**Kick-off: long-range FPV quadcopter**

Our dealers want a light quadcopter for pilots who fly long, calm cruises by video link. It must arrive ready to fly, and a dealer must be able to repair it with ordinary spares. We plan 1,000 a year as a mid-priced product: cost matters, but not ahead of flight time.

**Flight**
- Stock five-inch propellers, with 9 N of full thrust from each rotor.
- 20 minutes in the air on a lithium-ion pack of up to 210 g. Packs have 4 to 6 cells, 25.2 V at most, an XT60 plug and two 15 mm straps.
- At most 300 g without the pack.
- It must also lift a 160 g action camera on the usual two-finger M5 foot.
- In hard flight the battery seat must bear 18 N down and the action-camera mount 10 N down.

**View and size**
- The pilot's camera needs 110° of horizontal view free of propellers, and tilt set by hand from 15° to 30° up.
- With propellers fitted it must go into a case space of 360 x 300 x 90 mm.

**What it must accept**
- Motors with four M2 holes on a 12 mm circle.
- Circuit boards on a 20 x 20 mm M3 pattern.
- A 20 mm wide camera with M2 side holes.
- A video unit of 30.5 x 32.5 x 14.5 mm, with M1.6 holes on a 25.5 mm square.
- A 15 mm square satellite module that sees the sky.

**Use and repair**
- Dry weather, constant vibration, landings on grass.
- Crashes break arms. A dealer must be able to change one without lifting the boards off.
- A lost aircraft must still be heard when its pack has been thrown off.

**Our workshop**
We are a small metal workshop that cuts light sheet and turns small parts. We cannot cut carbon laminate, and we cannot print elastic plastics.

---

## What the flight loads come to

I allow 258 g for the aircraft before wiring. With a 210 g pack it hovers on 0.468 x 9.81 / 4 = 1.15 N a rotor. Full thrust is 4 x 9 = 36 N, nearly eight times the weight. That acceleration makes a 210 g pack press with about 16 N, so the 18 N in the brief is a true flight load.

Three cases size the frame:
- 9 N up at a motor
- 18 N down on the battery seat
- 10 N down on the action-camera mount

## Keeping propellers out of the picture

The discs are 128.6 mm across. The blades turn below the top deck, so they must also pass beside the body.

| Choice | Option | Result |
|---|---|---|
| Rotor layout | Square, 170 mm side | Clears the body and is 299 mm long, but leaves only about 86° of view |
| | **Wide front: motors at x ±95.5 in front, ±82 behind** | 122° of view, 263 mm long |
| Arms | One plate with four legs | A broken leg costs the whole frame |
| | Four single arms | Least waste in a crash, but four clamps crowd in under the boards |
| | **Two L-shaped arms** | One large bolt and one M2 screw each |
| Frame sheet | 6061 aluminium | Nearly the same weight, about half the yield strength, so it stays bent sooner |
| | **7075-T6 aluminium** | Springs back from harder knocks |

Front and rear motors are 134.7 mm apart, which leaves 6 mm between discs.

Carbon laminate would be about 45 % lighter at the same sections, but the workshop can't cut it. That is the main mass penalty of this design.

## Clamping the arms

Each arm is 4 mm thick and carries a front and a rear motor. The rear leg is the longer, at 115 mm. Its plain 7.4 mm section begins 71 mm from the motor, where stress is 9 x 71 / (7.4 x 4² / 6) = 32 MPa. Without counting the flare or the brace, the tip rises 9 x 115³ / (3 x 71,000 x 39.5) = 1.6 mm. At 3 mm thick it would rise 3.9 mm.

A 3 mm brace ties the two motors on each side. Its screw heads are the feet.

The arms lie between a bottom and a middle plate, both 1.5 mm. An M5 screw with a 9.9 mm shoulder clamps this 7 mm stack from below. An M2 screw through the tongue stops the arm from turning. The nuts of both are pressed into the middle plate; their shanks are 1.4 mm long, so they end 0.1 mm above the arm.

To change an arm, unscrew its two motors and leave their wires soldered. Cut the tape, take out the M2 screw and the clamp screw from below, and slide the arm out sideways. The boards stay where they are. A clamp screw from above would have to rise 6 mm to clear the arm, but its head would meet the speed controller after 3.2 mm. The top plate would then have to come off, the glue under the capacitor be cut and both boards be raised about 3 mm on their screws.

## Decks, pack and straps

The top plate stands 20 mm above the middle plate on six standoffs. The front pair reaches down to the bottom plate and is 25.5 mm long.

With 18 N in the middle of the 52.5 mm front bay, the moment is 236 N mm. If only the two 4.1 mm edge strips carried it, stress would be 77 MPa. In the middle plate, half the load on the rear standoffs gives 9 x 46 / 3.2 = about 130 MPa beside the middle standoff holes.

There is 3 mm under the top plate for each strap, over the video unit and between the board screws. A treaded rubber mat keeps the pack from sliding.

## Holding electronics without elastic plastic

An elastic seat would simply stretch over a standoff. Nylon won't, so each lug that slides onto a standoff is a slit collar, with a 3.4 mm bore on 3.5 mm. Small pips on the topmost lugs crush under the top plate, so print error can't hold the plate off its standoffs.

The camera turns on two M2 screws, and two more run in curved slots that stop it at 10° and 35°. Screw friction has to hold the setting. The camera's own weight needs under 0.001 N m, full thrust eight times that; whether the grip lasts as the nylon creeps is to be tested.

The antenna leans back 42°. Upright in the same seat it would end at 91.5 mm, above the limit. Leaning, it ends at about 80 mm.

The finder buzzer has its own cell and hangs under the tail, 1.8 mm above the feet.

## Rotor drive

| | Torque | Current |
|---|---|---|
| Hover, 1.15 N | about 0.011 N m | 2 A |
| Full thrust, 9 N | 0.085 N m | 16 A |
| Motor, continuous | 0.045 N m | 8.5 A |
| Motor, peak | 0.085 N m | 16 A |

The 2004 motor of 1,800 rpm/V gives 5.3 mN m per ampere and drives the propeller directly. Full thrust is therefore for seconds only. The speed controller is rated 28 A a motor. On six cells the flight controller limits the throttle. On every pack it caps the current at 60 A.

## Pieces and how they are made

| Piece | Material | Process | What it asks of the shape |
|---|---|---|---|
| Three plates, arms, braces | 7075-T6, anodised | Routed from sheet in one set-up | Flat outlines, rounded inside corners; one arm and one brace shape, turned over for the other side |
| Clamp screws | 7075-T6, anodised | Turned, broached | Thread relief, drilled pilot for the hexagon |
| Standoffs | 6061-T6, anodised | Turned, tapped at both ends | One diameter |
| Camera, video, GPS, antenna and buzzer seats | PA12 | Printed | M2 and M1.6 screw holes drawn 0.2 mm wider, since they print small |
| Battery mat | Rubber | Pressed | Tread on one face, flat back |
| Two circuit boards | FR4 | Etched, placed, reflowed | 4 mm holes for dampers |

At 1,000 a year, five seats with slits and undercuts don't justify five injection moulds.

Motors, propellers, camera, video unit, antenna, GPS, buzzer, receiver, dampers and standard screws and nuts are bought. The small M2 and M1.6 screws carry a dry nylon patch against vibration; liquid thread lock would craze the polycarbonate propellers.

## Wires

Two 14 AWG leads run from the XT60 through a notch in the top plate to the speed controller. A 35 V capacitor lies ahead of their pads, in the nose. Three 22 AWG wires a motor lie flat on each leg under cloth tape. The GPS, receiver and buzzer looms drop through a window in the middle plate. The loops in the board and video looms let those units lift off while plugged in.

## Order of assembly

1. Bottom plate, arms and middle plate with its pressed nuts, and the board screws fixed by thin nuts; then the clamp screws and the M2 arm screws.
2. Motors, braces, standoffs and buzzer.
3. Speed controller with its soldered wires, then the flight controller and its looms.
4. Video cradle, camera housing, GPS seat, antenna.
5. Top plate and mat. The propellers go on last, after a test on a current limiter.

## Check against the brief

| Target | Verdict |
|---|---|
| 9 N a rotor | Arm met: 32 MPa against a yield strength of about 500 MPa. Thrust missed on four cells: 9 N takes about 27,000 rpm, or 15 V before losses, and the pack gives nominally 14.4 V. To be tested on five and six. Question to the buyer: may four cells give less? A faster winding would draw at least 64 x 15 / 14.4 = 67 A, too much for an XT60 |
| 20 minutes | To be tested. Ideal hover power is 4.6^1.5 / √(2 x 1.2 x 0.052) = 28 W; at 50 % efficiency plus 12 W of electronics, 20 minutes takes about 23 Wh |
| 300 g without pack | About 258 g before wiring, estimated; to be weighed. My own budget of 247 g is missed |
| 18 N on battery seat | Met: about 130 MPa, or 260 MPa if the rear standoffs took all 18 N, against the same 500 MPa |
| 160 g camera, 10 N on its mount | Fits, but its mount lies 3 mm ahead of the front rotors' axes, so these carry all its weight, 0.8 N more each. Lift met: about 2 N each, of 9 x 8.5 / 16 = 4.8 N continuous. Under 10 N the bottom plate sees at most 10 x 30 / 4.8 = 63 MPa, far below yield; printed prongs to be tested |
| 110° clear view | Met, 122° at full tilt |
| Tilt 15° to 30° | Range met, 10° to 35°; the screws' hold is to be tested |
| 360 x 300 x 90 mm | Met, 320 x 263 x 80 mm |
| Listed units and patterns | Met for fit; the video antenna leans over the satellite module, so its reception is to be tested |
| 4 to 6 cells, XT60, two straps | Met: 35 V capacitor on 25.2 V, 3 mm of room for each strap |
| Ordinary spares | Missed for the boards: motors, propellers, camera and small screws are standard; frame, seats and boards are our own. Stock 20 x 20 boards must replace ours, and their height, plugs and battery pads have to be worked out first; frame parts and seats we keep for dealers |
| Arm change without lifting the boards off | Met: both screws come out from below, and their nuts end 0.1 mm above the arm; the clamp nut's hold in 1.5 mm sheet is to be tested |
| Heard without pack | Not shown: the buzzer's own cell lasts 0.08 x 3.7 / 0.4 = 0.74 h at full power, but loudness is to be tested |
| Landings on grass | Not shown: the feet sink in, so the buzzer seat may take the blow; its lugs are to be worked out and drop-tested |
| Ready to fly | Not yet: controller set-up and a test flight must join the order of assembly |
| Mid-priced | Not costed; parts and hours must be priced before release |

Weak spots, some still open:
- Nylon seats damp little vibration. I estimate that a rear leg rings near 95 Hz, which the rotors cross at 5,700 rpm, below hover. This needs a test; if the picture shakes, the camera must be hung in bought silicone grommets, since stiffer legs would ring nearer to hover speed.
- Uncapped, full throttle would draw 64 A through a 60 A plug. The flight controller therefore caps the pack's current at 60 A; on five cells 9 N takes 64 x 15 / 18 = 53 A before losses, but the full 60 A once the pack sags to 64 x 15 / 60 = 16 V. Thrust under the cap is to be tested on a part-used pack.
- There is no fuse, and the boards are open to rain. Aircraft of this kind fly without a fuse, since one that opened in flight would drop them; a short lasts until the XT60 is pulled. That fire hazard stays open: I have to ask the buyer whether the battery lead needs a fuse.
- A broken leg costs an arm that serves two motors.

The model below still has our own boards. I won't release it until it has stock ones, it is priced and the buyer has answered on four cells and the fuse.

design.py (build123d, millimetres) builds the pieces and their assembly, and ends with product, the parts list, where each made piece names the folder of its shop programs. Its other words: bodies: what moves as one, the first standing still; joins: how the copies of a body hold; joints: a tree, each at 0 in the pose drawn; holds_by: the pair that keeps a setting, or hand, or load; stops: copies that meet at the end of a range; cables: drawn only; order: each copy with the way it comes from, and how far; show: about six seconds of the product at work; in_place: wound, tied or threaded where it sits; carries: the load of its use; yearly: how many are made in a year; spec: the ratings, loads, sizes and flows of such a product; drives: what moves each axis; tools: tool points with their payload; balances: it walks, flies, swims or balances. Part 1 of 2:

FILE: design.py
"""Rekon 5: a five-inch long-range FPV quadcopter. The nose points to -y; the pilot's left is +x."""

import math

from build123d import *


# ---- Frame ----
PLATE_T, ARM_T, BRACE_T, MAT_T, DECK_GAP = 1.5, 4, 3, 1.5, 20
ARM_Z = 5                                   # the heads of the brace screws are the feet
BOTTOM_Z, BRACE_Z, MIDDLE_Z = ARM_Z - PLATE_T, ARM_Z - BRACE_T, ARM_Z + ARM_T
DECK_Z = MIDDLE_Z + PLATE_T
TOP_Z = DECK_Z + DECK_GAP
MAT_Z = TOP_Z + PLATE_T
FRONT_MOTOR, REAR_MOTOR = (95.5, -37), (82, 97)
BOLT_X, BOLT_HOLE = 20, 10                  # the clamp screw's shoulder, 0.1 clear
ARM_SCREW_X = 8                             # M2 through each arm's tongue
STACK, STACK_HEAD_HOLE = 20, 6.4
M2_HOLE, M3_HOLE = 2.2, 3.2
PRESS_NUT_D, PRESS_NUT_H, PRESS_NUT_HOLE, PRESS_NUT_KNURL, PRESS_NUT_SHANK = 5.6, 1.5, 4.2, 4.3, 1.4
M1_6_PRINTED, M2_PRINTED = 2, 2.4           # printed holes come out up to 0.2 small
FRONT_POST, MID_POST, REAR_POST = (10, -30), (8.3, 22.5), (6, 68.5)
LEG_W, TONGUE_W, FLARE_FROM = 7.4, 12.6, 10
LEGS = {"front": dict(root=(BOLT_X, -1.2), motor=FRONT_MOTOR, root_w=13.4, flare_to=35),
        "rear": dict(root=(BOLT_X, 0), motor=REAR_MOTOR, root_w=14.6, flare_to=44)}
MOTOR_PCD, PAD_HOLE = 12, 6                 # 2004 motor face: four M2 on a 12 mm circle
PAD = [(-11.5, LEG_W / 2, 8), (-5.4, 7.7, 3), (0, 6.3, 5), (5.6, 7.7, 3)]      # one flank, from the motor's axis
PAD_TIP, PAD_WINDOW = (19.5, 0, 1.3), [(8, -4, 1.2), (15.4, 0, 1.2), (8, 4, 1.2)]
BRACE_W, BRACE_TAPER, BRACE_LINE = 4, 15, ((96, -37), (85, 97))
BRACE_FORK = [(-8.2, 4.6, 3), (-4.4, 0.6, 2.4), (0, 4.3, 2.6), (4.6, 0.5, 2.4), (8.4, 5.6, 2.4)]      # from the motor's axis, along and across its leg
TOP_OUTLINE = [(5.6, -25.3, 2), (7.2, -33.2, 2.8), (13.2, -33.2, 3.1), (12.7, -22, 20), (12.7, 44, 30), (9, 64.5, 6), (9.3, 71.7, 3), (3.6, 71.7, 3), (2, 70.9, 3)]
TRUSS = [[(-8.4, 18, 1), (0, 1.5, 1), (8.4, 18, 1)], [(-6.8, 26, 1), (6.8, 26, 1), (0, 34, 1)], [(-6.8, 47.3, 1), (0, 40, 1), (6.8, 47.3, 1)]]
TRUSS_SIDE = [[(8.6, -12, 1), (8.6, 9.5, 1), (3.2, -1.2, 1)], [(8.6, 29.5, 1), (8.6, 44, 1), (2.8, 37, 1)]]
TOP_WINDOWS = [[(-8.4, -19, 1), (8.4, -19, 1), (0, -4, 1)], [(-5, 54, 1.5), (5, 54, 1.5), (4.2, 66, 2.5), (-4.2, 66, 2.5)]]
MAT_OUTLINE = [(0, -4, 1), (8.2, -19, 1.2), (12.7, -19, 2.5), (12.7, 44, 30), (9.2, 63.5, 1.5), (4.4, 63.5, 1), (5, 54, 1.5)]
MAT_HOLE, TREAD_PITCH, TREAD_COUNT, TREAD_W, TREAD_DEPTH = 4.4, 1.6, 50, 0.5, 0.4
MIDDLE_OUTLINE = [(5.6, -8.5, 2), (7.2, -13.4, 2.4), (13.2, -13.4, 3), (14.6, -8, 2), (28, -8, 8), (28, 6, 5), (17, 12.5, 14), (11.4, 21, 12), (10.7, 28, 20), (10.7, 55, 10), (9, 60, 10), (9, 71.5, 2.8), (3.8, 71.5, 2.6), (2, 69.5, 1.5)]
MIDDLE_WINDOWS = [[(-5, 19, 1.5), (5, 19, 1.5), (4.4, 27, 2), (0, 33, 1.2), (-4.4, 27, 2)], [(-6.5, 46, 1), (0, 37.5, 1), (6.5, 46, 1)],
                  [(-6, 49, 1), (6, 49, 1), (0, 56, 1)], [(-4.4, 65.5, 1), (0, 59.5, 1), (4.4, 65.5, 1)]]
MIDDLE_SIDE = [[(7.9, 28.4, 1), (7.9, 43.1, 1), (2.6, 35.5, 1)], [(7.5, 51.1, 1), (6.4, 63, 1), (2.2, 57.6, 1)]]
BOTTOM_OUTLINE = [(5.5, 8.4, 1.5), (7.6, 6.5, 3), (12.4, 6.5, 3), (14.5, 8.4, 1.5), (28.4, 8.4, 8.3), (28.4, -7, 6.4), (14.8, -13.5, 9), (12.8, -24, 20), (12.8, -64.5, 12.7)]
BOTTOM_WINDOWS = [[(-8.5, -39.5, 2), (-8.5, -56.5, 8), (8.5, -56.5, 8), (8.5, -39.5, 2), (0, -36.5, 2)], [(-7.4, -28.2, 1.2), (0, -32.8, 1.2), (7.4, -28.2, 1.2), (0, -22.5, 6)]]
BOTTOM_SIDE = [[(9, -37.8, 0.9), (9, -31.8, 0.9), (2.6, -34.7, 0.9)]]
TAPES = {"front": ("front", 15.5), "inner": ("rear", 23.5), "outer": ("rear", 71)}      # leg, and where it starts along it
TAPE_W, TAPE_T = 15, 0.3

# ---- Arm clamps (M5 from below, 5 mm hexagon key) and standoffs ----
FLANGE_D, FLANGE_T, EDGE = 12.2, 1.5, 0.3
SHOULDER_D, SHOULDER_L = 9.9, 4.5           # it ends inside the arm, below the nut
BOLT_THREAD, BOLT_PITCH, BOLT_L, BOLT_KEY, RELIEF_D, RELIEF_W = 5, 0.8, 8.8, 5, 3.7, 1.2
KEY_DEPTH, KEY_PILOT_DEPTH, KEY_MOUTH = 3, 3.6, 7
CLAMP_NUT_D, CLAMP_NUT_H, CLAMP_NUT_HOLE, CLAMP_NUT_KNURL = 8.7, 2, 6.4, 6.5
POST_D, POST_EDGE, POST_THREAD, POST_DRILL, POST_TAP_DEPTH, POST_DRILL_DEPTH = 3.5, 0.2, 2, 1.6, 6, 7.5
LONG_POST = TOP_Z - ARM_Z

# ---- Motor 2004, 1800 rpm/V; heights from the face that sits on the arm ----
BELL_D, RING_BORE, STATOR_D, AIR_GAP = 24.4, 22.9, 20, 0.2
BASE_T, TUBE_D, TUBE_TOP = 2.5, 8.6, 7.8                # inside of the motor
STATOR_Z, STATOR_H, TEETH, TOOTH_W, POLES = 3.9, 4, 12, 1.4, 14
RING_Z, RING_H, HUB_Z, BELL_TOP, SPOKES = 3.2, 5.4, 8.2, 11.3, 4
SHAFT_D, PILOT_D, GROOVE_D, CLIP_T = 3, 1.5, 2.3, 0.6
BELL_SEAT_D, PILOT_BLEND = 2.5, 0.2                     # the shaft passes through the bell as thick as the propeller's screws allow
BEARING_D, BEARING_W, BEARING_Z = 7, 3, (1, 4.8)        # two 683
INNER_RING_D = 4.3                                      # shim and clip bear on the inner rings only
SLEEVE_FROM, SLEEVE_TO, WIRE_D = 10, 20.5, 1.5

# ---- Stock propeller 5125 with a T-mount hub: 1.5 pilot, M2 screws 5 apart ----
PROP_PITCH, HUB_D, HUB_H, PROP_SCREWS, PROP_HOLE, PIN_DRAFT, BLADES = 63.5, 11.8, 5, 5, 2.2, 0.6, 3
PILOT_HOLE = PILOT_D                        # a push fit, which centres the hub
LEAD_Z, STEEPEST, CAMBER, BLADE_EDGE, HUB_DRAFT = 4, 24, 0.04, 0.25, 2         # the blade's sections
BLADE = [(4, 3.8, -3.8, 2.5), (9, 4.4, -4.3, 2.1), (14, 5.5, -6.1, 1.6), (20, 6.2, -6.8, 1.35), (27, 6.5, -6.3, 1.2), (35, 6.4, -4.8, 1.05),     # radius, leading edge,
         (43, 6, -3.5, 0.9), (50, 5.3, -2.6, 0.75), (56, 4.3, -2.1, 0.6), (61, 3.1, -1.9, 0.5), (64.3, 1.6, -1.6, 0.4)]                          # trailing edge, thickness
AEROFOIL = [(0, 0), (0.06, 0.55), (0.16, 0.87), (0.35, 1), (0.6, 0.8), (0.8, 0.46), (0.92, 0.2), (1, 0)]       # share of the chord, share of the thickness
ROTORS = {"front left": ("front", 1, 1, 0), "front right": ("front", -1, -1, 209),       # leg, side, sense of turning, angle of the bell
          "rear right": ("rear", -1, 1, 153.5), "rear left": ("rear", 1, -1, 213)}
PROP_TURN = {"front left": 90}              # this one sits on the hub's other pair of holes

# ---- The seats' lugs ----
# TPU stretches over the standoffs; in nylon each lug is a slit collar that springs on its standoff, 0.1 to 0.3 tight as printed
LUG_D, LUG_HOLE, COLLAR_BORE, LUG_GRIP, LUG_SLIT = 6.2, 3.8, 3.4, 4.5, 0.8
# Pips on the topmost lugs crush under the top plate, so that it always seats on the standoffs
PIP_H, PIP_D, PIP_TIP, PIP_R = 0.5, 0.9, 0.6, 2.4

# ---- Camera and its housing; the housing's origin lies on the bottom plate, between the front standoffs ----
CAMERA_W, CAMERA_H, CAMERA_BACK, CAMERA_FRONT, LENS_FRONT, LOCK_R = 20, 19.5, 6, 5, 12.2, 5.5       # the 20 mm micro camera face, M2
TILT, TILT_RANGE, PIVOT = 25, (10, 35), (-18, 12.5)
HOUSING_W, BAY_W, PANEL_DEPTH, ROOF_Z = 25.2, 20.3, 0.9, 27
HOOD_AT, HOOD_LEAN, HOOD_H, HOOD_WALL, HOOD_DEPTH = (-28.6, 20), 38, 35, 2.4, 13
CHEEK = [(-34, 0, 0), (0, 0, 0), (0, LONG_POST - PIP_H, 0), (-3.7, LONG_POST - PIP_H, 0), (-3.7, ROOF_Z, 0), (-16.5, ROOF_Z, 3), (-34, 3.7, 0)]
BAY = [(-28, -1, 0), (4, -1, 0), (4, ROOF_Z, 0), (-3.7, ROOF_Z, 0), (-3.7, 24.5, 0), (-19, 24.5, 0), (-28, 13, 0)]
BAY_R = 2                                   # the bay's front corners leave a wall between the chin and each cheek
PANEL = [(-29, 2.2, 1), (-8, 2.2, 1.5), (-5.5, 6, 1), (-5.5, 20.5, 1), (-16.5, 20.5, 2)]       # sunk into each cheek
CHEEK_WINDOWS = [[(-9.5, 12.7, 1.5), (-5.5, 7, 1), (5, 7, 0), (5, 18.5, 0), (-5.5, 18.5, 1)], [(-27, 3, 0.6), (-23.8, 3, 0.6), (-23.4, 8.6, 0.6)]]
PRONG_AT, PRONG_R, PRONG_GAP, PRONG_T, PRONG_W, PRONG_HOLE, FINGER_R = (-10, 36), 6.3, 3.2, 3, 18.6, 5.4, 7.8        # action-camera mount, M5
PRONG_NUT, PRONG_NUT_DEPTH = 8.1, 3         # holds its M5 nut

# ---- Tail ----
VIDEO, VIDEO_R, VIDEO_Y, VIDEO_HOLES, VIDEO_PLUG_Z = (30.5, 32.5, 14.5), 2.5, 42.5, 25.5, 9
CRADLE_FLOOR, CRADLE_WALL, CRADLE_RIM, CRADLE_H, CRADLE_LUG_H, SEAT_PLAY = 2.5, 0.9, 5.5, 16, 5, 0.4
CORNER_WALL, CORNER_GAPS, CRADLE_VENT, CRADLE_SLEEVE_D = 1.3, (16, 23), (16, 27), 5.8
GPS_Z, GPS_SEAT, GPS_W, GPS_Y, GPS_PLUG_Y, SEAT_WALL = DECK_Z + CRADLE_LUG_H, (17.6, 20, 8.5), 15, 15, -4, 1.2
PATCH_W, PATCH_H, MODULE_T = 14, 3.5, 0.8
ANTENNA_SEAT_Z = GPS_Z + GPS_SEAT[2]
ANTENNA_AT, ANTENNA_LEAN, SOCKET_D, SOCKET_L, STEM_D, STEM_IN, ANTENNA_L, CAP_L, CAP_D = (4, 4), 42, 5.4, 9.5, 3.5, 2, 63.5, 17, (16.6, 15.6)
COLLAR_L, SLIT_W, SLIT_L = 5.5, 1.2, 8      # the socket's slit end springs on the stem
LEAD_SLOT = 2.4                             # the stem stands on the shoulders beside it
CAP_CROWN, COAX_PLUG_X, COAX_PLUG_Z, COAX_PLUG_D, COAX_PLUG_L = 0.7, 3.8, 12, 2, 1.8
BUZZER_SEAT, BUZZER_Y, BUZZER_LUG_T, BUZZER_LUG_W, BUZZER_LEDGE, BUZZER_OPEN = (17, 28, 7.2), -17.2, 3, 5.8, 0.8, 12.7      # under the tail
CELL, CELL_ROOM, CELL_PAD_T, SOUNDER = (14, 25, 2), 0.5, 0.8, (7.5, 7.5, 2.5)       # the foam pad is squeezed into the room over the cell
BUZZER_BOARD = CELL_ROOM + CELL[2] + MODULE_T                   # from the middle plate to the board's underside
BUSH_D, BUSH_FLANGE_D, BUSH_FLANGE_T = 3.2, 5, 0.5              # they take the screws' pull through the buzzer seat's lugs
RECEIVER, RECEIVER_Y, RECEIVER_ANTENNA = (11, 12, 1.8), 85.5, (3.5, 3.5, 4)         # under the GPS seat, its antenna in the open behind the frame

# ---- Boards, plugs and leads ----
BOARD_T, DAMPER_D, DAMPER_H, DAMPER_FOOT, DAMPER_HOLE = 1.6, 6, 6.6, 3.4, 4
THIN_NUT_H, SQUEEZE = 1.5, 0.2              # thin nuts fix the stack screws to the middle plate; each face of the dampers is pressed in
ESC_Z = DECK_Z + THIN_NUT_H - SQUEEZE + DAMPER_FOOT
FC_Z = ESC_Z + DAMPER_H - SQUEEZE
STACK_NUT_Z = FC_Z - DAMPER_FOOT + DAMPER_H - SQUEEZE
ESC_REAR, ESC_RING, ESC_RING_HOLE = 16.5, (13.9, 15.5), 1.8
ESC_OUTLINE = [(10, -22.3, 1.5), (10, -18, 1), (16.4, -18, 2.4), (16.4, 18, 2.4), (11.6, 18, 1.5), (9.8, ESC_REAR, 1.5)]       # with a tongue for the battery pads
MOTOR_PAD_X, MOTOR_PAD_Y = 14.6, (2.1, 6.3, 10.5)
BATTERY_PAD, BATTERY_HOLE, CAP_PAD, CAP_HOLE = (6.5, -19.7), 2.2, (1.75, -20.5), 0.9
FC_W, FC_R, SIDE_SOCKET_X, USB_X = 30, 3, 12.6, -16.2
SH_PITCH, SH_DEPTH, SH_H, SH_IN, SH_OUT, SH_INSET = 1, 4.25, 2.9, 3, 2, 0.7          # JST SH
USB_W, USB_L, USB_H = 8.94, 7.35, 3.26                                  # USB-C socket
CAPACITOR_D, CAPACITOR_L, CAPACITOR_AT = 8, 16, (-23.3, 10)             # in the nose
BED, BED_Y = (7, 3.6, 3.5), -34.7                                       # elastic glue between it and the bottom plate's cross
XT60, XT60_Y, XT60_PINS, SHRINK_L, LEAD_D = (15.6, 16, 8.1), 23.3, 7.2, 8, 3.3
LOOM_D, BUNDLE_PITCH = 0.7, (0.4, 0.66)      # in a bundle the wires lie in two rows


# ---- Outlines and places ----
def rounded(corners):
    """A flat outline through corners (x, y, radius)."""
    points, turns, edges = [Vector(x, y) for x, y, _ in corners], [], []
    for k, (p, (_, _, r)) in enumerate(zip(points, corners)):
        a, b = (points[k - 1] - p).normalized(), (points[(k + 1) % len(points)] - p).normalized()
        half = math.radians(a.get_angle(b)) / 2
        run = r / math.tan(half)
        turns.append((p + a * run, p + (a + b).normalized() * (r / math.sin(half) - r), p + b * run, b))
    for (start, middle, end, way), following in zip(turns, turns[1:] + turns[:1]):
        if (end - start).length > 1e-6:
            edges.append(Edge.make_three_point_arc(start, middle, end))
        straight = (following[0] - end).dot(way)
        assert straight > -1e-6, f"the radii at {end} overlap"
        if straight > 1e-6:
            edges.append(Edge.make_line(end, following[0]))
    face = Face(Wire(edges))
    return face if face.normal_at().Z > 0 else -face


def flipped(corners):
    return [(-x, y, r) for x, y, r in reversed(corners)]


def whole(half):
    """A symmetric outline from its half on +x."""
    return half + [c for c in flipped(half) if c[0]]


def pair(x, y):
    return [(x, y), (-x, y)]


def square(side):
    return pair(side / 2, -side / 2) + pair(side / 2, side / 2)


def leg_angle(leg):
    (x0, y0), (x1, y1) = LEGS[leg]["root"], LEGS[leg]["motor"]
    return math.degrees(math.atan2(y1 - y0, x1 - x0))


def on_leg(leg, along, across, start="root"):
    """A point measured along a leg of the left arm, from its root or its motor."""
    p = Vector(*LEGS[leg][start]) + Vector(along, across).rotate(Axis.Z, leg_angle(leg))
    return p.X, p.Y


def leg_half(leg, along):
    share = max(0, (LEGS[leg]["flare_to"] - along) / (LEGS[leg]["flare_to"] - FLARE_FROM))
    return (LEG_W + (LEGS[leg]["root_w"] - LEG_W) * share) / 2


def flank(leg, side):
    """Two points on the flare at one side of a leg."""
    return [on_leg(leg, u, side * leg_half(leg, u)) for u in (FLARE_FROM, LEGS[leg]["flare_to"])]


def meet(first, second):
    (a, b), (c, d) = [[Vector(*p) for p in line] for line in (first, second)]
    p = a + (b - a) * ((c - a).cross(d - c).Z / (b - a).cross(d - c).Z)
    return p.X, p.Y


def motor_holes(leg, sides=(1, -1)):
    offset = MOTOR_PCD / 2 * math.cos(math.radians(45))
    return [on_leg(leg, u, side * offset, "motor") for side in sides for u in (-offset, offset)]


ARM_HOLES = motor_holes("front") + motor_holes("rear") + [(ARM_SCREW_X, 0)]
BRACE_HOLES = motor_holes("front", [1]) + motor_holes("rear", [-1])


def windows(middle, sides=()):
    return [rounded(w) for w in [*middle, *sides, *map(flipped, sides)]]


def lug_bore(height, slit):
    """A bore that grips a standoff at both its ends, with lead-ins and a slit toward that angle."""
    r, wide = COLLAR_BORE / 2, LUG_HOLE / 2
    relief = [(r, LUG_GRIP), (wide, LUG_GRIP + EDGE), (wide, height - LUG_GRIP - EDGE), (r, height - LUG_GRIP)] if height > 3 * LUG_GRIP else []
    with BuildPart() as bore:
        revolve(turned([(0, 0), (wide, 0), (r, EDGE), *relief, (r, height - EDGE), (wide, height), (0, height)]), Axis.Z)
        with BuildSketch():
            Rectangle(LUG_D / 2 + 0.1, LUG_SLIT, rotation=slit, align=(Align.MIN, Align.CENTER))
        extrude(amount=height)
    return bore.part


def pips(height, slit):
    """Three crush pips on a lug, clear of its slit."""
    with BuildPart() as crown:
        with Locations((0, 0, height)), PolarLocations(PIP_R, 3, slit + 60):
            Cone(PIP_D / 2, PIP_TIP / 2, PIP_H, align=(Align.CENTER, Align.CENTER, Align.MIN))
    return crown.part


def turned(profile):
    """A half section (r, z) to revolve about z."""
    return Plane.XZ * rounded([(r, z, 0) for r, z in profile])


# ---- Plates, arms and braces ----
def make_top_plate():
    with BuildPart() as plate:
        with BuildSketch():
            add(rounded(whole(TOP_OUTLINE)))
            add(windows(TRUSS + TOP_WINDOWS, TRUSS_SIDE), mode=Mode.SUBTRACT)
            with Locations(*pair(*FRONT_POST), *pair(*MID_POST), *pair(*REAR_POST)):
                Circle(M2_HOLE / 2, mode=Mode.SUBTRACT)
        extrude(amount=PLATE_T)
    return plate.part


def make_middle_plate():
    with BuildPart() as plate:
        with BuildSketch():
            add(rounded(whole(MIDDLE_OUTLINE)))
            add(windows(MIDDLE_WINDOWS, MIDDLE_SIDE), mode=Mode.SUBTRACT)
            with Locations(*pair(BOLT_X, 0)):
                Circle(CLAMP_NUT_HOLE / 2, mode=Mode.SUBTRACT)
            with Locations(*square(STACK)):                                    # the 20 x 20 stack pattern
                Circle(M3_HOLE / 2, mode=Mode.SUBTRACT)
            with Locations(*pair(ARM_SCREW_X, 0)):
                Circle(PRESS_NUT_HOLE / 2, mode=Mode.SUBTRACT)
            with Locations(*pair(*MID_POST), *pair(*REAR_POST)):
                Circle(M2_HOLE / 2, mode=Mode.SUBTRACT)
        extrude(amount=PLATE_T)
    return plate.part


def make_bottom_plate():
    with BuildPart() as plate:
        with BuildSketch():
            add(rounded(whole(BOTTOM_OUTLINE)))
            add(windows(BOTTOM_WINDOWS, BOTTOM_SIDE), mode=Mode.SUBTRACT)
            with Locations(*pair(BOLT_X, 0)):
                Circle(BOLT_HOLE / 2, mode=Mode.SUBTRACT)
            with Locations(*pair(STACK / 2, -STACK / 2)):                      # the front stack screws' heads pass
                Circle(STACK_HEAD_HOLE / 2, mode=Mode.SUBTRACT)
            with Locations(*pair(ARM_SCREW_X, 0), *pair(*FRONT_POST)):
                Circle(M2_HOLE / 2, mode=Mode.SUBTRACT)
        extrude(amount=PLATE_T)
    return plate.part


def make_arm():
    """The left arm; turned over, it is the right one."""
    def leg_outline(leg):
        pad = [(u, -v, r) for u, v, r in PAD] + [PAD_TIP] + PAD[::-1]
        return [(*flank(leg, -1)[1], 60), *[(*on_leg(leg, u, v, "motor"), r) for u, v, r in pad], (*flank(leg, 1)[1], 60)]

    tongue = [[(0, y), (1, y)] for y in (-TONGUE_W / 2, TONGUE_W / 2)]
    corners = [(*tongue[0][0], 0.5), (*meet(tongue[0], flank("front", -1)), 6), *leg_outline("front"), (*meet(flank("front", 1), flank("rear", -1)), 4),
               *leg_outline("rear"), (*meet(tongue[1], flank("rear", 1)), 5), (*tongue[1][0], 0.5)]
    with BuildPart() as arm:
        with BuildSketch():
            add(rounded(corners))
            for leg in LEGS:
                add(rounded([(*on_leg(leg, u, v, "motor"), r) for u, v, r in PAD_WINDOW]), mode=Mode.SUBTRACT)
            with Locations((BOLT_X, 0)):
                Circle(BOLT_HOLE / 2, mode=Mode.SUBTRACT)
            with Locations(FRONT_MOTOR, REAR_MOTOR):
                Circle(PAD_HOLE / 2, mode=Mode.SUBTRACT)
            with Locations(*ARM_HOLES):
                Circle(M2_HOLE / 2, mode=Mode.SUBTRACT)
        extrude(amount=ARM_T)
    return arm.part


def make_brace():
    """The left brace; turned over, it is the right one. Each end forks round two motor screws."""
    def beside(along, out):
        a, b = (Vector(*p) for p in BRACE_LINE)
        way = (b - a).normalized()
        p = (a if along > 0 else b) + way * along + Vector(way.Y, -way.X) * out
        return p.X, p.Y

    def end(leg, side, way):
        fork = [(*on_leg(leg, u, side * v, "motor"), r) for u, v, r in BRACE_FORK]
        return [(*beside(way * BRACE_TAPER, -BRACE_W / 2), 20), *fork, (*beside(way * (BRACE_TAPER + 4), BRACE_W / 2), 40)]

    with BuildPart() as brace:
        with BuildSketch():
            add(rounded(end("front", 1, 1) + end("rear", -1, -1)[::-1]))
            with Locations(*BRACE_HOLES):
                Circle(M2_HOLE / 2, mode=Mode.SUBTRACT)
        extrude(amount=BRACE_T)
    return brace.part


def make_battery_mat():
    with BuildPart() as mat:
        with BuildSketch():
            add(rounded(whole(MAT_OUTLINE)))
            add(windows(TRUSS, TRUSS_SIDE), mode=Mode.SUBTRACT)
            with Locations(*pair(*MID_POST)):
                Circle(MAT_HOLE / 2, mode=Mode.SUBTRACT)
        extrude(amount=MAT_T)
        for angle in (45, -45):                                 # the diamond tread
            with Locations(up(0, MID_POST[1], MAT_T, angle)), GridLocations(0, TREAD_PITCH, 1, TREAD_COUNT):
                Box(TREAD_PITCH * TREAD_COUNT, TREAD_W, 2 * TREAD_DEPTH, mode=Mode.SUBTRACT)
    return mat.part


def make_tape(which):
    """A band of cloth tape round a leg and its three wires; x runs along the leg from its root."""
    leg, start = TAPES[which]
    end = start + TAPE_W

    def section(along, more):
        w, ridge, top = leg_half(leg, along) + more, 1.5 * WIRE_D + 0.1 + more, ARM_T + WIRE_D + 0.2 + more
        return Plane.YZ.offset(along) * rounded(whole([(w, -more, 0), (w, ARM_T + more, 0), (ridge, top, 0)]))

    with BuildPart() as tape:
        loft([section(start, TAPE_T), section(end, TAPE_T)], ruled=True)
        loft([section(start, 0), section(end, 0)], ruled=True, mode=Mode.SUBTRACT)
    return tape.part


# ---- Turned parts ----
def make_clamp_screw():
    r, shoulder, thread, relief, lead = FLANGE_D / 2, SHOULDER_D / 2, BOLT_THREAD / 2, RELIEF_D / 2, 2 * EDGE
    key, floor, neck = BOLT_KEY / 2, FLANGE_T - KEY_PILOT_DEPTH, -SHOULDER_L - RELIEF_W
    with BuildPart() as screw:
        revolve(turned([(0, -BOLT_L), (thread - lead, -BOLT_L), (thread, lead - BOLT_L), (thread, neck), (relief, neck), (relief, -SHOULDER_L),
                        (shoulder - EDGE, -SHOULDER_L), (shoulder, EDGE - SHOULDER_L), (shoulder, 0), (r, 0),
                        (r, FLANGE_T - lead), (r - lead, FLANGE_T), (KEY_MOUTH / 2, FLANGE_T), (key, FLANGE_T + key - KEY_MOUTH / 2),
                        (key, floor), (0, floor - 0.6 * key)]), Axis.Z)
        with BuildSketch(Plane.XY.offset(FLANGE_T)):
            RegularPolygon(key, 6, major_radius=False)
        extrude(amount=-KEY_DEPTH, mode=Mode.SUBTRACT)
    return screw.part


def make_standoff(length=DECK_GAP):
    thread, core = POST_THREAD / 2, POST_DRILL / 2
    hole = [(thread, 0), (thread, POST_TAP_DEPTH), (core, POST_TAP_DEPTH), (core, POST_DRILL_DEPTH), (0, POST_DRILL_DEPTH + 0.3 * POST_DRILL)]
    with BuildPart() as post:
        revolve(turned([(POST_D / 2 - POST_EDGE, 0), (POST_D / 2, POST_EDGE), (POST_D / 2, length - POST_EDGE), (POST_D / 2 - POST_EDGE, length), *[(r, length - z) for r, z in hole], *hole[::-1]]), Axis.Z)
    return post.part


def make_long_standoff():
    return make_standoff(LONG_POST)


# ---- Propellers, bought ----
def chord_line(r, lead, trail):
    """Points (y, z) on a blade's mean line, from the leading edge back."""
    chord = lead - trail
    drop = chord * min(PROP_PITCH / (2 * math.pi * r), math.tan(math.radians(STEEPEST)))
    return [(lead - chord * s, LEAD_Z - drop * s + 4 * CAMBER * chord * s * (1 - s)) for s, _ in AEROFOIL]


def blade_section(r, lead, trail, thickness, sense):
    upper, lower = ([Vector(r, sense * y, z + way * (BLADE_EDGE + (thickness - BLADE_EDGE) * full) / 2) for (y, z), (_, full) in zip(chord_line(r, lead, trail), AEROFOIL)] for way in (1, -1))
    shares = [s for s, _ in AEROFOIL]
    return Face(Wire([Edge.make_spline(upper, parameters=shares), Edge.make_line(upper[-1], lower[-1]), Edge.make_spline(lower, parameters=shares), Edge.make_line(lower[0], upper[0])]))


def make_propeller(sense):
    """sense: 1 turns anticlockwise, seen from above."""
    with BuildPart() as blade:
        loft([blade_section(*row, sense) for row in BLADE])
    with BuildPart() as propeller:
        with BuildSketch():
            Circle(HUB_D / 2)
        extrude(amount=HUB_H, taper=HUB_DRAFT)
        with PolarLocations(0, BLADES):
            add(blade.part)
        with BuildSketch():
            with PolarLocations(PROP_SCREWS / 2, 4):
                Circle(PROP_HOLE / 2)
        extrude(amount=HUB_H, taper=PIN_DRAFT, mode=Mode.SUBTRACT)
        r = PILOT_HOLE / 2
        revolve(turned([(0, 0), (r + PILOT_BLEND, 0), (r, PILOT_BLEND), (r, HUB_H), (0, HUB_H)]), Axis.Z, mode=Mode.SUBTRACT)
    return propeller.part


def make_anticlockwise_propeller():
    return make_propeller(1)


def make_clockwise_propeller():
    return make_propeller(-1)


# ---- Printed seats ----
def make_camera_housing():
    lean = math.radians(HOOD_LEAN)
    mouth = Plane((0, *HOOD_AT), x_dir=(1, 0, 0), z_dir=(0, -math.cos(lean), math.sin(lean)))
    sleeves, (py, pz), lug_top = pair(FRONT_POST[0], 0), PRONG_AT, LONG_POST - PIP_H
    with BuildPart() as hood:
        with BuildSketch(mouth):
            SlotOverall(HOOD_H, HOUSING_W - 0.4, rotation=90)
        extrude(amount=-HOOD_DEPTH)
        fillet(hood.faces().sort_by(Axis(mouth.origin, mouth.z_dir))[-1].edges(), 1)
        split(bisect_by=Plane.XY)
    with BuildPart() as prongs:
        extrude(Plane.YZ * rounded([(py - PRONG_R - 2, ROOF_Z - 1, 0), (py + PRONG_R, ROOF_Z - 1, 0), (py + PRONG_R, pz + PRONG_R, PRONG_R - 0.1), (py - PRONG_R + 0.6, pz + PRONG_R, PRONG_R - 0.1)]), amount=PRONG_W / 2, both=True)
    with BuildPart() as bay:
        extrude(Plane.YZ * rounded(BAY), amount=BAY_W / 2, both=True)
        fillet(bay.edges().filter_by(Axis.Z).group_by(Axis.Y)[0], BAY_R)
    with BuildPart() as housing:
        extrude(Plane.YZ * rounded(CHEEK), amount=HOUSING_W / 2, both=True)
        extrude(rounded(whole([(HOUSING_W / 2, CHEEK[0][0] + 0.5, HOUSING_W / 2 - 0.2), (HOUSING_W / 2, 4, 0)])), amount=2 * ROOF_Z, mode=Mode.INTERSECT)
        extrude(Plane.XZ * rounded(whole([(HOUSING_W / 2, -1, 0), (HOUSING_W / 2, ROOF_Z, 4)])), amount=40, both=True, mode=Mode.INTERSECT)
        add([hood.part, prongs.part])
        add(bay.part, mode=Mode.SUBTRACT)
        with BuildSketch(mouth.offset(1)):
            SlotOverall(HOOD_H - 2 * HOOD_WALL, HOUSING_W - 0.4 - 2 * HOOD_WALL, rotation=90)
        extrude(amount=-HOOD_DEPTH - 1, mode=Mode.SUBTRACT)
        with BuildSketch():
            with Locations(*sleeves):
                Circle(LUG_D / 2)
        extrude(amount=lug_top)
        for side in (1, -1):
            extrude(Plane.YZ.offset(side * HOUSING_W / 2) * rounded(PANEL), amount=PANEL_DEPTH, both=True, mode=Mode.SUBTRACT)
            with BuildSketch(Plane.YZ.offset(side * (PRONG_T + PRONG_GAP) / 2)):
                with Locations(PRONG_AT):
                    Circle(FINGER_R)                            # room for the camera's fingers
            extrude(amount=PRONG_GAP / 2, both=True, mode=Mode.SUBTRACT)
        with BuildSketch(Plane.YZ):
            add(windows(CHEEK_WINDOWS))
            with Locations(PRONG_AT):
                Circle(PRONG_HOLE / 2)
            with Locations(PIVOT):
                Circle(M2_PRINTED / 2)
            SlotArc(Edge.make_circle(LOCK_R, Plane(PIVOT + (0,)), 272 - TILT_RANGE[1], 268 - TILT_RANGE[0]), M2_PRINTED)      # its ends stop the tilt
        extrude(amount=HOUSING_W, both=True, mode=Mode.SUBTRACT)
        with BuildSketch(Plane.YZ.offset(-PRONG_W / 2)):
            with Locations(PRONG_AT):
                RegularPolygon(PRONG_NUT / 2, 6, major_radius=False, rotation=30)
        extrude(amount=PRONG_NUT_DEPTH, mode=Mode.SUBTRACT)
        for place, slit in zip(sleeves, (-110, -70)):
            with Locations(place):
                add(lug_bore(lug_top, slit), mode=Mode.SUBTRACT)
                add(pips(lug_top, slit))
    return housing.part


def make_video_cradle():
    w, length = VIDEO[0] + SEAT_PLAY, VIDEO[1] + SEAT_PLAY
    posts = [(x, y - VIDEO_Y) for x, y in pair(*MID_POST) + pair(*REAR_POST)]
    rear_x, rear_y = posts[2]
    with BuildPart() as cradle:
        with BuildSketch():
            RectangleRounded(w + 2 * CRADLE_WALL, length + 2 * CRADLE_WALL, VIDEO_R + CRADLE_WALL)
        extrude(amount=CRADLE_RIM)
        with BuildSketch():                                     # corner posts
            RectangleRounded(w + 2 * CORNER_WALL, length + 2 * CORNER_WALL, VIDEO_R + CORNER_WALL)
            Rectangle(2 * w, CORNER_GAPS[1], mode=Mode.SUBTRACT)
            Rectangle(CORNER_GAPS[0], 2 * length, mode=Mode.SUBTRACT)
        extrude(amount=CRADLE_H)
        with BuildSketch():
            with Locations(*posts):
                Circle(LUG_D / 2)
            stay = [(rear_x - 2, length / 2, 0), (rear_x + 6.5, length / 2, 0), (rear_x + 4.4, length / 2 + 3, 2), (rear_x + 4, rear_y - 2.5, 1), (rear_x - 2, rear_y, 0)]
            tab = [(MID_POST[0] + x * LUG_D / 2.4, y, 0) for x, y in ((-1, posts[0][1]), (1, posts[0][1]), (2, -length / 2), (-1, -length / 2))]
            add(windows([], [stay, tab]))
        extrude(amount=CRADLE_LUG_H)
        with BuildSketch():                                     # the front lugs reach the top plate
            with Locations(*posts[:2]):
                Circle(CRADLE_SLEEVE_D / 2)
        extrude(amount=DECK_GAP - PIP_H)
        with BuildSketch(Plane.XY.offset(CRADLE_FLOOR)):
            RectangleRounded(w, length, VIDEO_R)
        extrude(amount=CRADLE_H, mode=Mode.SUBTRACT)
        with BuildSketch():
            RectangleRounded(*CRADLE_VENT, 2)                   # cooling air
            with Locations(*square(VIDEO_HOLES)):               # the air unit's 25.5 pattern
                Circle(M1_6_PRINTED / 2)
        extrude(amount=CRADLE_H, mode=Mode.SUBTRACT)
        with BuildSketch(Plane.XY.offset(CRADLE_H)):            # lead-in
            RectangleRounded(w + 2 * EDGE, length + 2 * EDGE, VIDEO_R + EDGE)
        extrude(amount=-2 * EDGE, taper=45, mode=Mode.SUBTRACT)
        with Locations(*posts[:2]):
            add(lug_bore(DECK_GAP - PIP_H, -90), mode=Mode.SUBTRACT)
            add(pips(DECK_GAP - PIP_H, -90))
        with Locations(*posts[2:]):
            add(lug_bore(CRADLE_LUG_H, 90), mode=Mode.SUBTRACT)
    return cradle.part


def make_gps_seat():
    w, length, h = GPS_SEAT
    posts, pocket = pair(REAR_POST[0], 0), GPS_W + SEAT_PLAY
    with BuildPart() as seat:
        with BuildSketch():
            with Locations((0, GPS_Y + GPS_W / 2 + SEAT_WALL - length / 2)):
                RectangleRounded(w, length, 1.8)
            with Locations(*[(x, 2.5) for x, _ in posts]):
                SlotCenterToCenter(5, w - 2 * REAR_POST[0] + 0.2, rotation=90)
        extrude(amount=h)
        with BuildSketch(Plane.XY.offset(SEAT_WALL)):
            with Locations((0, GPS_Y)):
                RectangleRounded(pocket, pocket, 0.5)
        extrude(amount=h, mode=Mode.SUBTRACT)
        with BuildSketch(Plane.XY.offset(h)):                   # lead-in
            with Locations((0, GPS_Y)):
                RectangleRounded(pocket + EDGE, pocket + EDGE, 0.5 + EDGE)
        extrude(amount=-EDGE, taper=45, mode=Mode.SUBTRACT)
        with Locations((-w / 2, GPS_Y + GPS_PLUG_Y, 0)):        # the plug's way in
            Box(w - GPS_W + 4, 6.8, 2 * (SEAT_WALL + SH_H + EDGE), mode=Mode.SUBTRACT)
        with Locations(*posts):
            add(lug_bore(h, -90), mode=Mode.SUBTRACT)
    return seat.part


def antenna_plane():
    """Square to the antenna's stem, in the antenna seat's coordinates."""
    lean = math.radians(ANTENNA_LEAN)
    return Plane((0, *ANTENNA_AT), x_dir=(1, 0, 0), z_dir=(0, math.sin(lean), math.cos(lean)))


def make_antenna_seat():
    h, posts, stem = TOP_Z - ANTENNA_SEAT_Z - PIP_H, pair(REAR_POST[0], 0), antenna_plane()
    with BuildPart() as seat:
        with BuildSketch():
            with Locations(*posts):
                Circle(LUG_D / 2 - 0.2)
            add(rounded(whole([(REAR_POST[0], 0.5, 0), (REAR_POST[0] + 1, 2, 0), (4, 6.5, 2)])))
        extrude(amount=h)
        loft([stem.offset(0.5) * Face(Wire([Edge.make_ellipse(4.6, 2.9)])), stem.offset(SOCKET_L - 3) * Face(Wire([Edge.make_ellipse(3.4, 2.8)]))])
        with BuildSketch(stem):
            Circle(SOCKET_D / 2)
        extrude(amount=SOCKET_L)
        with Locations((0, 0, h)):                              # the top plate lies here
            Box(20, 6.6, 10, align=(Align.CENTER, Align.CENTER, Align.MIN), mode=Mode.SUBTRACT)
        with BuildSketch(stem):
            Circle(COLLAR_BORE / 2)
        extrude(amount=SOCKET_L, mode=Mode.SUBTRACT)
        with BuildSketch(stem.offset(SOCKET_L - COLLAR_L)):
            Circle(LUG_HOLE / 2)
        extrude(amount=COLLAR_L - SOCKET_L - STEM_IN, mode=Mode.SUBTRACT)
        with BuildSketch(stem):                                 # the leads and their plugs pass
            Circle(LUG_HOLE / 2)
            Rectangle(LEAD_SLOT, SOCKET_D, mode=Mode.INTERSECT)
        extrude(amount=-SOCKET_L, mode=Mode.SUBTRACT)
        with BuildSketch(stem.offset(SOCKET_L)):                # the slit faces the GPS
            Rectangle(SLIT_W, SOCKET_D, align=(Align.CENTER, Align.MIN))
        extrude(amount=-SLIT_L, mode=Mode.SUBTRACT)
        with BuildSketch(stem.offset(SOCKET_L)):                # lead-in
            Circle(STEM_D / 2 + EDGE / 2)
        extrude(amount=-EDGE, taper=45, mode=Mode.SUBTRACT)
        with Locations(*posts):
            add(lug_bore(h, -90), mode=Mode.SUBTRACT)
            add(pips(h, -90))
    return seat.part


def make_buzzer_seat():
    """A cage that the middle plate closes; z = 0 lies against the plate. Its front is a shallow frame, which leaves button and socket free."""
    w, length, h = BUZZER_SEAT
    posts, front = pair(REAR_POST[0], 0), BUZZER_Y - length / 2
    with BuildPart() as seat:
        with BuildSketch():
            with Locations((0, BUZZER_Y)):
                RectangleRounded(w, length, 1.5)
        extrude(amount=-h)
        with BuildSketch():
            with Locations(*[(x, -2) for x, _ in posts]):
                SlotCenterToCenter(4, BUZZER_LUG_W, rotation=90)
            with Locations(*posts):
                Circle(BUSH_D / 2 - 0.04, mode=Mode.SUBTRACT)
        extrude(amount=-BUZZER_LUG_T)
        with BuildSketch():
            with Locations((0, BUZZER_Y)):
                RectangleRounded(w - 2 * SEAT_WALL, length - 2 * SEAT_WALL, 0.4)
        extrude(amount=-BUZZER_BOARD, mode=Mode.SUBTRACT)
        with BuildSketch():                                     # the board is taped to a ledge along each side
            with Locations((0, BUZZER_Y)):
                Rectangle(w - 2 * SEAT_WALL - 2 * BUZZER_LEDGE, length - 2 * SEAT_WALL)
        extrude(amount=SEAT_WALL - h, mode=Mode.SUBTRACT)
        with Locations((0, front, -BUZZER_BOARD - 1)):
            Box(2 * w, 2 * BUZZER_OPEN, h, align=(Align.CENTER, Align.CENTER, Align.MAX), mode=Mode.SUBTRACT)
        with BuildSketch(Plane.XY.offset(-h)):
            with Locations((0, BUZZER_Y + 6)), GridLocations(0, 4, 1, 3):       # the sound leaves here and by the open front
                RectangleRounded(w - 5, 2.2, 0.8)
        extrude(amount=SEAT_WALL, mode=Mode.SUBTRACT)
        with Locations((0, front, -BUZZER_BOARD - SH_H / 2)):   # the plug's way in
            Box(6, 2 * SEAT_WALL + 0.2, SH_H + 0.6, mode=Mode.SUBTRACT)
    return seat.part


# ---- Boards ----
def make_speed_controller():
    with BuildPart() as board:
        with BuildSketch():
            add(rounded(whole(ESC_OUTLINE)))
            for places, d in ((square(STACK), DAMPER_HOLE), (pair(*ESC_RING) + pair(ESC_RING[0], -ESC_RING[1]), ESC_RING_HOLE), (pair(*BATTERY_PAD), BATTERY_HOLE), (pair(*CAP_PAD), CAP_HOLE)):
                with Locations(*places):
                    Circle(d / 2, mode=Mode.SUBTRACT)
        extrude(amount=BOARD_T)
    return board.part


def make_flight_controller():
    with BuildPart() as board:
        with BuildSketch():
            RectangleRounded(FC_W, FC_W, FC_R)
            with Locations(*square(STACK)):
                Circle(DAMPER_HOLE / 2, mode=Mode.SUBTRACT)
        extrude(amount=BOARD_T)
    return board.part


# ---- The motor, a bought unit; its leads leave toward -x ----
def make_ring(inside, outside, height, z=0):
    with BuildPart() as ring:
        with BuildSketch(Plane.XY.offset(z)):
            Circle(outside / 2)
            Circle(inside / 2, mode=Mode.SUBTRACT)
        extrude(amount=height)
    return ring.part


def make_motor_base():
    with BuildPart() as base:
        with BuildSketch():
            Circle(5.4)
            for angle in (45, -45):
                SlotCenterToCenter(MOTOR_PCD, 4.4, rotation=angle)
            with PolarLocations(MOTOR_PCD / 2, 4, 45):
                Circle(1, mode=Mode.SUBTRACT)
        extrude(amount=BASE_T)
        Cylinder(TUBE_D / 2, TUBE_TOP, align=(Align.CENTER, Align.CENTER, Align.MIN))
        seat, lower, upper = BEARING_D / 2, BEARING_Z[0] + BEARING_W, BEARING_Z[1]
        revolve(turned([(0, 0), (seat, 0), (seat, lower), (seat - 0.5, lower), (seat - 0.5, upper), (seat, upper), (seat, TUBE_TOP), (0, TUBE_TOP)]), Axis.Z, mode=Mode.SUBTRACT)
    return base.part


def make_stator_core():
    with BuildPart() as core:
        with BuildSketch(Plane.XY.offset(STATOR_Z)):
            Circle(STATOR_D / 2)
            Circle(STATOR_D / 2 - 0.9, mode=Mode.SUBTRACT)
            with PolarLocations(STATOR_D / 2, TEETH, 180 / TEETH):
                Rectangle(3, 1.2, mode=Mode.SUBTRACT)
            with PolarLocations(7.2, TEETH):
                Rectangle(4.4, TOOTH_W)
            Circle(5.5)
            Circle(TUBE_D / 2, mode=Mode.SUBTRACT)
        extrude(amount=STATOR_H)
    return core.part


def make_winding():
    middle = STATOR_Z + STATOR_H / 2
    with BuildPart() as coil:
        with BuildSketch(Plane.YZ.offset(5.8)):
            with Locations((0, middle)):
                RectangleRounded(TOOTH_W + 1.5, STATOR_H + 1.7, 1.1)
                Rectangle(TOOTH_W, STATOR_H, mode=Mode.SUBTRACT)
        extrude(amount=3.1)
    with BuildPart() as winding:
        with PolarLocations(0, TEETH):
            add(coil.part)
        add(make_ring(12, 14, 0.6, BASE_T + 0.2))               # the runs from coil to coil
    return winding.part


def make_lead_sleeve():
    with BuildPart() as sleeve:
        with BuildSketch(Plane.YZ.offset(-SLEEVE_TO)):
            with Locations((0, WIRE_D / 2 + 0.3)):
                SlotOverall(3 * WIRE_D + 0.8, WIRE_D + 0.6)
                SlotOverall(3 * WIRE_D + 0.3, WIRE_D + 0.1, mode=Mode.SUBTRACT)
        extrude(amount=SLEEVE_TO - SLEEVE_FROM)
    return sleeve.part


def make_bell():
    r, ring, rim = BELL_D / 2, RING_BORE / 2, RING_Z + RING_H
    with BuildPart() as bell:
        revolve(turned([(BELL_SEAT_D / 2, HUB_Z), (4.3, HUB_Z), (4.9, BELL_TOP - 1.3), (10.8, rim + 0.3), (10.8, rim - 0.5), (ring, rim - 0.5), (ring, rim), (r, rim), (r, rim + 0.4),
                        (r - 0.7, rim + 1.1), (5.6, BELL_TOP), (BELL_SEAT_D / 2, BELL_TOP)]), Axis.Z)
        with BuildSketch(Plane.XY.offset(HUB_Z - 1)):
            Circle(10.9)
            Circle(5.6, mode=Mode.SUBTRACT)
            with PolarLocations(0, SPOKES):                     # each spoke is a loop
                add(rounded([(4, -3, 0), (12, -2.2, 0), (12, 2.2, 0), (4, 3, 0)]), mode=Mode.SUBTRACT)
            with PolarLocations(0, SPOKES):
                add(rounded([(5.7, -1.5, 0.6), (10.7, -1.1, 1), (10.7, 1.1, 1), (5.7, 1.5, 0.6)]))
            with PolarLocations(PROP_SCREWS / 2, 2):
                Circle(1)
        extrude(amount=BELL_TOP, mode=Mode.SUBTRACT)
    return bell.part


def make_magnet():
    inside, outside = STATOR_D / 2 + AIR_GAP, RING_BORE / 2
    with BuildPart() as magnet:
        revolve(turned([(inside, STATOR_Z - 0.2), (outside, STATOR_Z - 0.2), (outside, STATOR_Z + STATOR_H + 0.2), (inside, STATOR_Z + STATOR_H + 0.2)]), Axis.Z, 0.8 * 360 / POLES)
    return magnet.part


def make_motor_shaft():
    r, groove, seat, pilot, clip = SHAFT_D / 2, GROOVE_D / 2, BELL_SEAT_D / 2, PILOT_D / 2, BEARING_Z[0] - CLIP_T
    tip = BELL_TOP + HUB_H - 0.5
    with BuildPart() as shaft:
        revolve(turned([(0, -0.4), (r, -0.4), (r, clip), (groove, clip), (groove, BEARING_Z[0]), (r, BEARING_Z[0]), (r, HUB_Z), (seat, HUB_Z), (seat, BELL_TOP),
                        (pilot + PILOT_BLEND / 2, BELL_TOP), (pilot, BELL_TOP + PILOT_BLEND / 2), (pilot, tip - EDGE), (pilot - EDGE, tip), (0, tip)]), Axis.Z)
    return shaft.part


def make_shaft_clip():
    with BuildPart() as clip:
        add(make_ring(GROOVE_D, INNER_RING_D, CLIP_T, BEARING_Z[0] - CLIP_T))
        Box(5, 1.8, 4, align=(Align.MIN, Align.CENTER, Align.CENTER), mode=Mode.SUBTRACT)
    return clip.part


# ---- Other bought units ----
def make_camera():
    """It looks along -y; the origin is its pivot."""
    with BuildPart() as camera:
        with BuildSketch(Plane.XZ.offset(-CAMERA_BACK)):
            RectangleRounded(CAMERA_W, CAMERA_H, 2.8)
        extrude(amount=CAMERA_BACK + CAMERA_FRONT)
        with BuildSketch(Plane.XZ):
            Circle(7)
        extrude(amount=LENS_FRONT - 1)
        with BuildSketch(Plane.XZ.offset(LENS_FRONT - 3.5)):    # the bezel, with the catch for a filter below
            Ellipse(9.6, 8)
            add(rounded(whole([(3.4, -10, 1), (6, -5, 0)])))
        extrude(amount=2.7)
        with BuildSketch(Plane.XZ.offset(LENS_FRONT - 1)):
            Circle(7.2)
            Circle(5.5, mode=Mode.SUBTRACT)
        extrude(amount=1)
        with BuildSketch(Plane.XZ.offset(LENS_FRONT - 1)):
            Circle(5.5)
        extrude(amount=1, mode=Mode.SUBTRACT)
        for side in (1, -1):
            with BuildSketch(Plane.YZ.offset(side * CAMERA_W / 2)):
                with Locations((0, 0), (0, -LOCK_R)):
                    Circle(1)
            extrude(amount=3.2, both=True, mode=Mode.SUBTRACT)
    return camera.part


def make_lens():
    with BuildPart() as lens:
        with BuildSketch(Plane.XY):
            with BuildLine():
                Polyline((0, 1 - LENS_FRONT), (5.5, 1 - LENS_FRONT), (5.5, 0.7 - LENS_FRONT))
                RadiusArc((5.5, 0.7 - LENS_FRONT), (0, -LENS_FRONT), 22)
                Line((0, -LENS_FRONT), (0, 1 - LENS_FRONT))
            make_face()
        revolve(axis=Axis.Y)
    return lens.part

def make_video_unit():
    w, length, h = VIDEO
    with BuildPart() as unit:
        with BuildSketch():
            RectangleRounded(w, length, VIDEO_R)
        extrude(amount=h)
        chamfer(unit.faces().sort_by(Axis.Z)[-1].edges(), 0.6)
        for z in (4, 10.5):                                     # the seams of its three shells
            with BuildSketch(Plane.XY.offset(z)):
                Rectangle(w + 1, length - 8)
                Rectangle(w - 0.6, length, mode=Mode.SUBTRACT)
            extrude(amount=0.4, mode=Mode.SUBTRACT)
        with BuildSketch(Plane.XY.offset(h)):                   # sunk heads of the case screws
            with Locations(*square(VIDEO_HOLES)):
                Circle(1.5)
                Circle(1.2, mode=Mode.SUBTRACT)
                RegularPolygon(0.7, 6)
        extrude(amount=-0.8, mode=Mode.SUBTRACT)
        with BuildSketch():
            with Locations(*square(VIDEO_HOLES)):
                Circle(0.8)
        extrude(amount=3.5, mode=Mode.SUBTRACT)
        with Locations((0, -length / 2, VIDEO_PLUG_Z)):         # the six-way socket
            Box(6.8, 2 * SH_IN, 1.9, mode=Mode.SUBTRACT)
        with Locations(*[Location((x, length / 2, z), (90, 0, 0)) for x, z in pair(COAX_PLUG_X, COAX_PLUG_Z)]):      # the antenna's two sockets
            Cylinder(COAX_PLUG_D / 2 - 0.3, COAX_PLUG_L, mode=Mode.SUBTRACT)
        with Locations((-w / 2, 4.5, 7.2)):                     # USB-C, clear of the cradle's posts
            Box(4, 8.4, 2.6, mode=Mode.SUBTRACT)
    return unit.part


def make_pull_tab():
    with BuildPart() as tab:
        extrude(Plane.XZ * rounded([(-1.2, 0, 0), (2.4, 0, 0), (2.4, 0.2, 0), (-1.4, 0.2, 0.4), (-1.4, -2.5, 0), (-1.2, -2.5, 0)]), amount=2.3, both=True)
    return tab.part


def make_antenna():
    stem, (low, high), cap = STEM_D / 2, [d / 2 for d in CAP_D], ANTENNA_L - CAP_L
    with BuildPart() as antenna:
        revolve(Plane.XZ * rounded([(0, -STEM_IN, 0), (stem, -STEM_IN, 0), (stem, cap, 0), (low, cap, 1), (high, ANTENNA_L - CAP_CROWN, 1),
                                    (high / 2, ANTENNA_L, 30), (0, ANTENNA_L, 0)]), Axis.Z)
        with BuildSketch(Plane.XZ.offset(high - 0.8)):          # the notch that marks its front
            with Locations((-1.5, ANTENNA_L - 1)):
                SlotOverall(10, 2, rotation=90)
        extrude(amount=2, mode=Mode.SUBTRACT)
    return antenna.part


def make_antenna_plug():
    """z = 0 lies on the video unit's rear face."""
    r = COAX_PLUG_D / 2
    with BuildPart() as plug:
        revolve(turned([(0, -COAX_PLUG_L / 2), (r - 0.28, -COAX_PLUG_L / 2), (r - 0.28, 0), (r, 0), (r, COAX_PLUG_L - EDGE), (r - EDGE, COAX_PLUG_L), (0, COAX_PLUG_L)]), Axis.Z)
    return plug.part


def make_gps_board():
    """z = 0 is the floor of its seat."""
    with BuildPart() as board:
        with BuildSketch(Plane.XY.offset(SH_H)):
            RectangleRounded(GPS_W, GPS_W, 0.6)
        extrude(amount=MODULE_T)
        with Locations((2.2, 0, SH_H / 2)):                     # the receiver's shield
            Box(9.6, GPS_W - 1, SH_H)
    return board.part


def make_gps_patch():
    with BuildPart() as patch:
        with BuildSketch():
            RectangleRounded(PATCH_W, PATCH_W, 1)
        extrude(amount=PATCH_H - 0.1)
        with BuildSketch(Plane.XY.offset(PATCH_H - 0.1)):
            electrode = Rectangle(PATCH_W - 2.6, PATCH_W - 2.6)
            chamfer([v for v in electrode.vertices() if v.X * v.Y > 0], 1)
        extrude(amount=0.1)
    return patch.part


def make_buzzer():
    """Board, sounder and button; z = 0 is the top of its cell."""
    w, length, _ = BUZZER_SEAT
    under = CELL_ROOM - BUZZER_BOARD
    with BuildPart() as buzzer:
        with BuildSketch(Plane.XY.offset(under)):
            RectangleRounded(w - 2 * SEAT_WALL - SEAT_PLAY, length - 2 * SEAT_WALL - SEAT_PLAY, 0.5)
        extrude(amount=MODULE_T)
        with BuildSketch(Plane.XY.offset(under)):
            with Locations((0, 6)):
                RectangleRounded(*SOUNDER[:2], 1)
        extrude(amount=-SOUNDER[2])
        with Locations((0, 6 - SOUNDER[1] / 2, under - SOUNDER[2] / 2)):        # it sounds forward
            Box(2.5, 2, 1, mode=Mode.SUBTRACT)
        with Locations((4.6, -9, under - 0.75)):
            Box(3, 4, 1.5)
    return buzzer.part


def make_block(size, r):
    with BuildPart() as block:
        with BuildSketch():
            RectangleRounded(size[0], size[1], r)
        extrude(amount=size[2])
    return block.part


def make_receiver():
    """z = 0 is its taped back."""
    w, length, h = RECEIVER
    with BuildPart() as receiver:
        add(make_block((w, length, MODULE_T), 0.5))
        with Locations((0, -1, MODULE_T)):                      # its chips
            Box(w - 2, length / 2 - 1, h - MODULE_T, align=(Align.CENTER, Align.CENTER, Align.MIN))
        with Locations((0, length / 2 - EDGE, MODULE_T)):       # ceramic tower antenna
            Box(*RECEIVER_ANTENNA, align=(Align.CENTER, Align.MAX, Align.MIN))
    return receiver.part


def make_socket(ways):
    """JST SH, side entry: the mouth is at y = 0 and faces -y."""
    with BuildPart() as socket:
        Box(ways * SH_PITCH + 2, SH_DEPTH, SH_H, align=(Align.CENTER, Align.MIN, Align.MIN))
        with Locations((0, 0, SH_H / 2)):
            Box(ways * SH_PITCH + 0.8, 2 * SH_IN, 1.9, mode=Mode.SUBTRACT)
    return socket.part


def make_plug(ways):
    with BuildPart() as plug:
        with Locations((0, 0, SH_H / 2)):
            Box(ways * SH_PITCH + 0.8, SH_IN, 1.94, align=(Align.CENTER, Align.MIN, Align.CENTER))
            Box(ways * SH_PITCH + 1.8, SH_OUT, SH_H - 0.3, align=(Align.CENTER, Align.MAX, Align.CENTER))
    return plug.part


def make_usb_socket():
    with BuildPart() as socket:
        with BuildSketch(Plane.XZ):
            with Locations((0, USB_H / 2)):
                RectangleRounded(USB_W, USB_H, 1.3)
        extrude(amount=-USB_L)
        with BuildSketch(Plane.XZ):
            with Locations((0, USB_H / 2)):
                SlotOverall(8.34, 2.56)
                Rectangle(6.7, 0.7, mode=Mode.SUBTRACT)
        extrude(amount=-6.2, mode=Mode.SUBTRACT)
    return socket.part


def make_capacitor():
    """It lies along -y from the origin; its legs turn up into the speed controller."""
    reach, rise = CAP_PAD[1] - CAPACITOR_AT[0], ESC_Z + BOARD_T - CAPACITOR_AT[1]
    with BuildPart() as capacitor:
        with BuildSketch(Plane.XZ):
            Circle(CAPACITOR_D / 2)
        extrude(amount=CAPACITOR_L)
        fillet(capacitor.edges().filter_by(GeomType.CIRCLE), 0.6)
        for x, _ in pair(*CAP_PAD):
            with BuildLine(Plane.YZ.offset(x)) as leg:
                FilletPolyline((0, 0), (reach, 0), (reach, rise), radius=1)
            with BuildSketch(Plane.XZ):
                with Locations((x, 0)):
                    Circle(0.3)
            sweep(path=leg.line)
    return capacitor.part


def make_capacitor_bed():
    """z = 0 is the bottom plate's top."""
    with BuildPart() as bed:
        add(make_block(BED, 1))
        with BuildSketch(Plane.XZ):
            with Locations((0, CAPACITOR_AT[1] - ARM_Z)):
                Circle(CAPACITOR_D / 2)
        extrude(amount=BED[1], both=True, mode=Mode.SUBTRACT)
    return bed.part


def make_battery_plug():
    """XT60, male: the shroud opens toward +y."""
    w, length, h = XT60
    def section(inset):
        x, bevel = w / 2 - inset, 2.6 - inset / 2
        return rounded([(x, inset, 0.4), (x, h - inset, 0.4), (bevel - x, h - inset, 0.4), (-x, h - inset - bevel, 0.4), (-x, inset + bevel, 0.4), (bevel - x, inset, 0.4)])

    with BuildPart() as plug:
        extrude(Plane.XZ * section(0), amount=length, dir=(0, 1, 0))
        extrude(Plane.XZ.offset(-length) * section(0.8), amount=length / 2, dir=(0, -1, 0), mode=Mode.SUBTRACT)
        with Locations((1, 4, 0), (1, 4, h)):                   # finger grips
            Box(9.6, 5.4, 1, mode=Mode.SUBTRACT)
        with BuildSketch(Plane.XZ):
            with Locations(*pair(XT60_PINS / 2, h / 2)):
                Circle(1.75)
        extrude(amount=-length, mode=Mode.SUBTRACT)
    return plug.part


def make_plug_pin():
    with BuildPart() as pin:
        revolve(Plane.XZ * rounded([(0, 0, 0), (1.4, 0, 0), (1.4, -4, 0), (1.75, -4, 0), (1.75, XT60[1] - 1, 1), (0, XT60[1] - 1, 0)]), Axis.Z)
    return pin.part


def make_heat_shrink():
    with BuildPart() as sleeve:
        revolve(turned([(1.75, 0), (2.6, 0), (2.6, -3), (2.1, -5.5), (2.1, -SHRINK_L), (1.75, -SHRINK_L)]), Axis.Z)
    return sleeve.part


def make_damper():
    r, neck, top = DAMPER_D / 2, DAMPER_HOLE / 2, DAMPER_FOOT + BOARD_T
    with BuildPart() as damper:
        revolve(turned([(1.55, 0), (r - EDGE, 0), (r, EDGE), (r, DAMPER_FOOT), (neck, DAMPER_FOOT), (neck, top), (r - 0.4, top), (r - 0.4, top + 0.6), (r - 0.8, DAMPER_H), (1.55, DAMPER_H)]), Axis.Z)
    return damper.part


# ---- Screws and nuts ----
CAP_HEADS = {1.6: (3, 1.6, 1.5), 2: (3.8, 2, 1.5)}             # ISO 4762: across, high, key
BUTTON_HEADS = {2: (3.5, 1.3, 1.3), 3: (5.7, 1.65, 2)}         # ISO 7380
NUT_FLATS, NUT_H, NUT_COLLAR = 5.5, 2.4, 1.6                   # M3, with a nylon collar
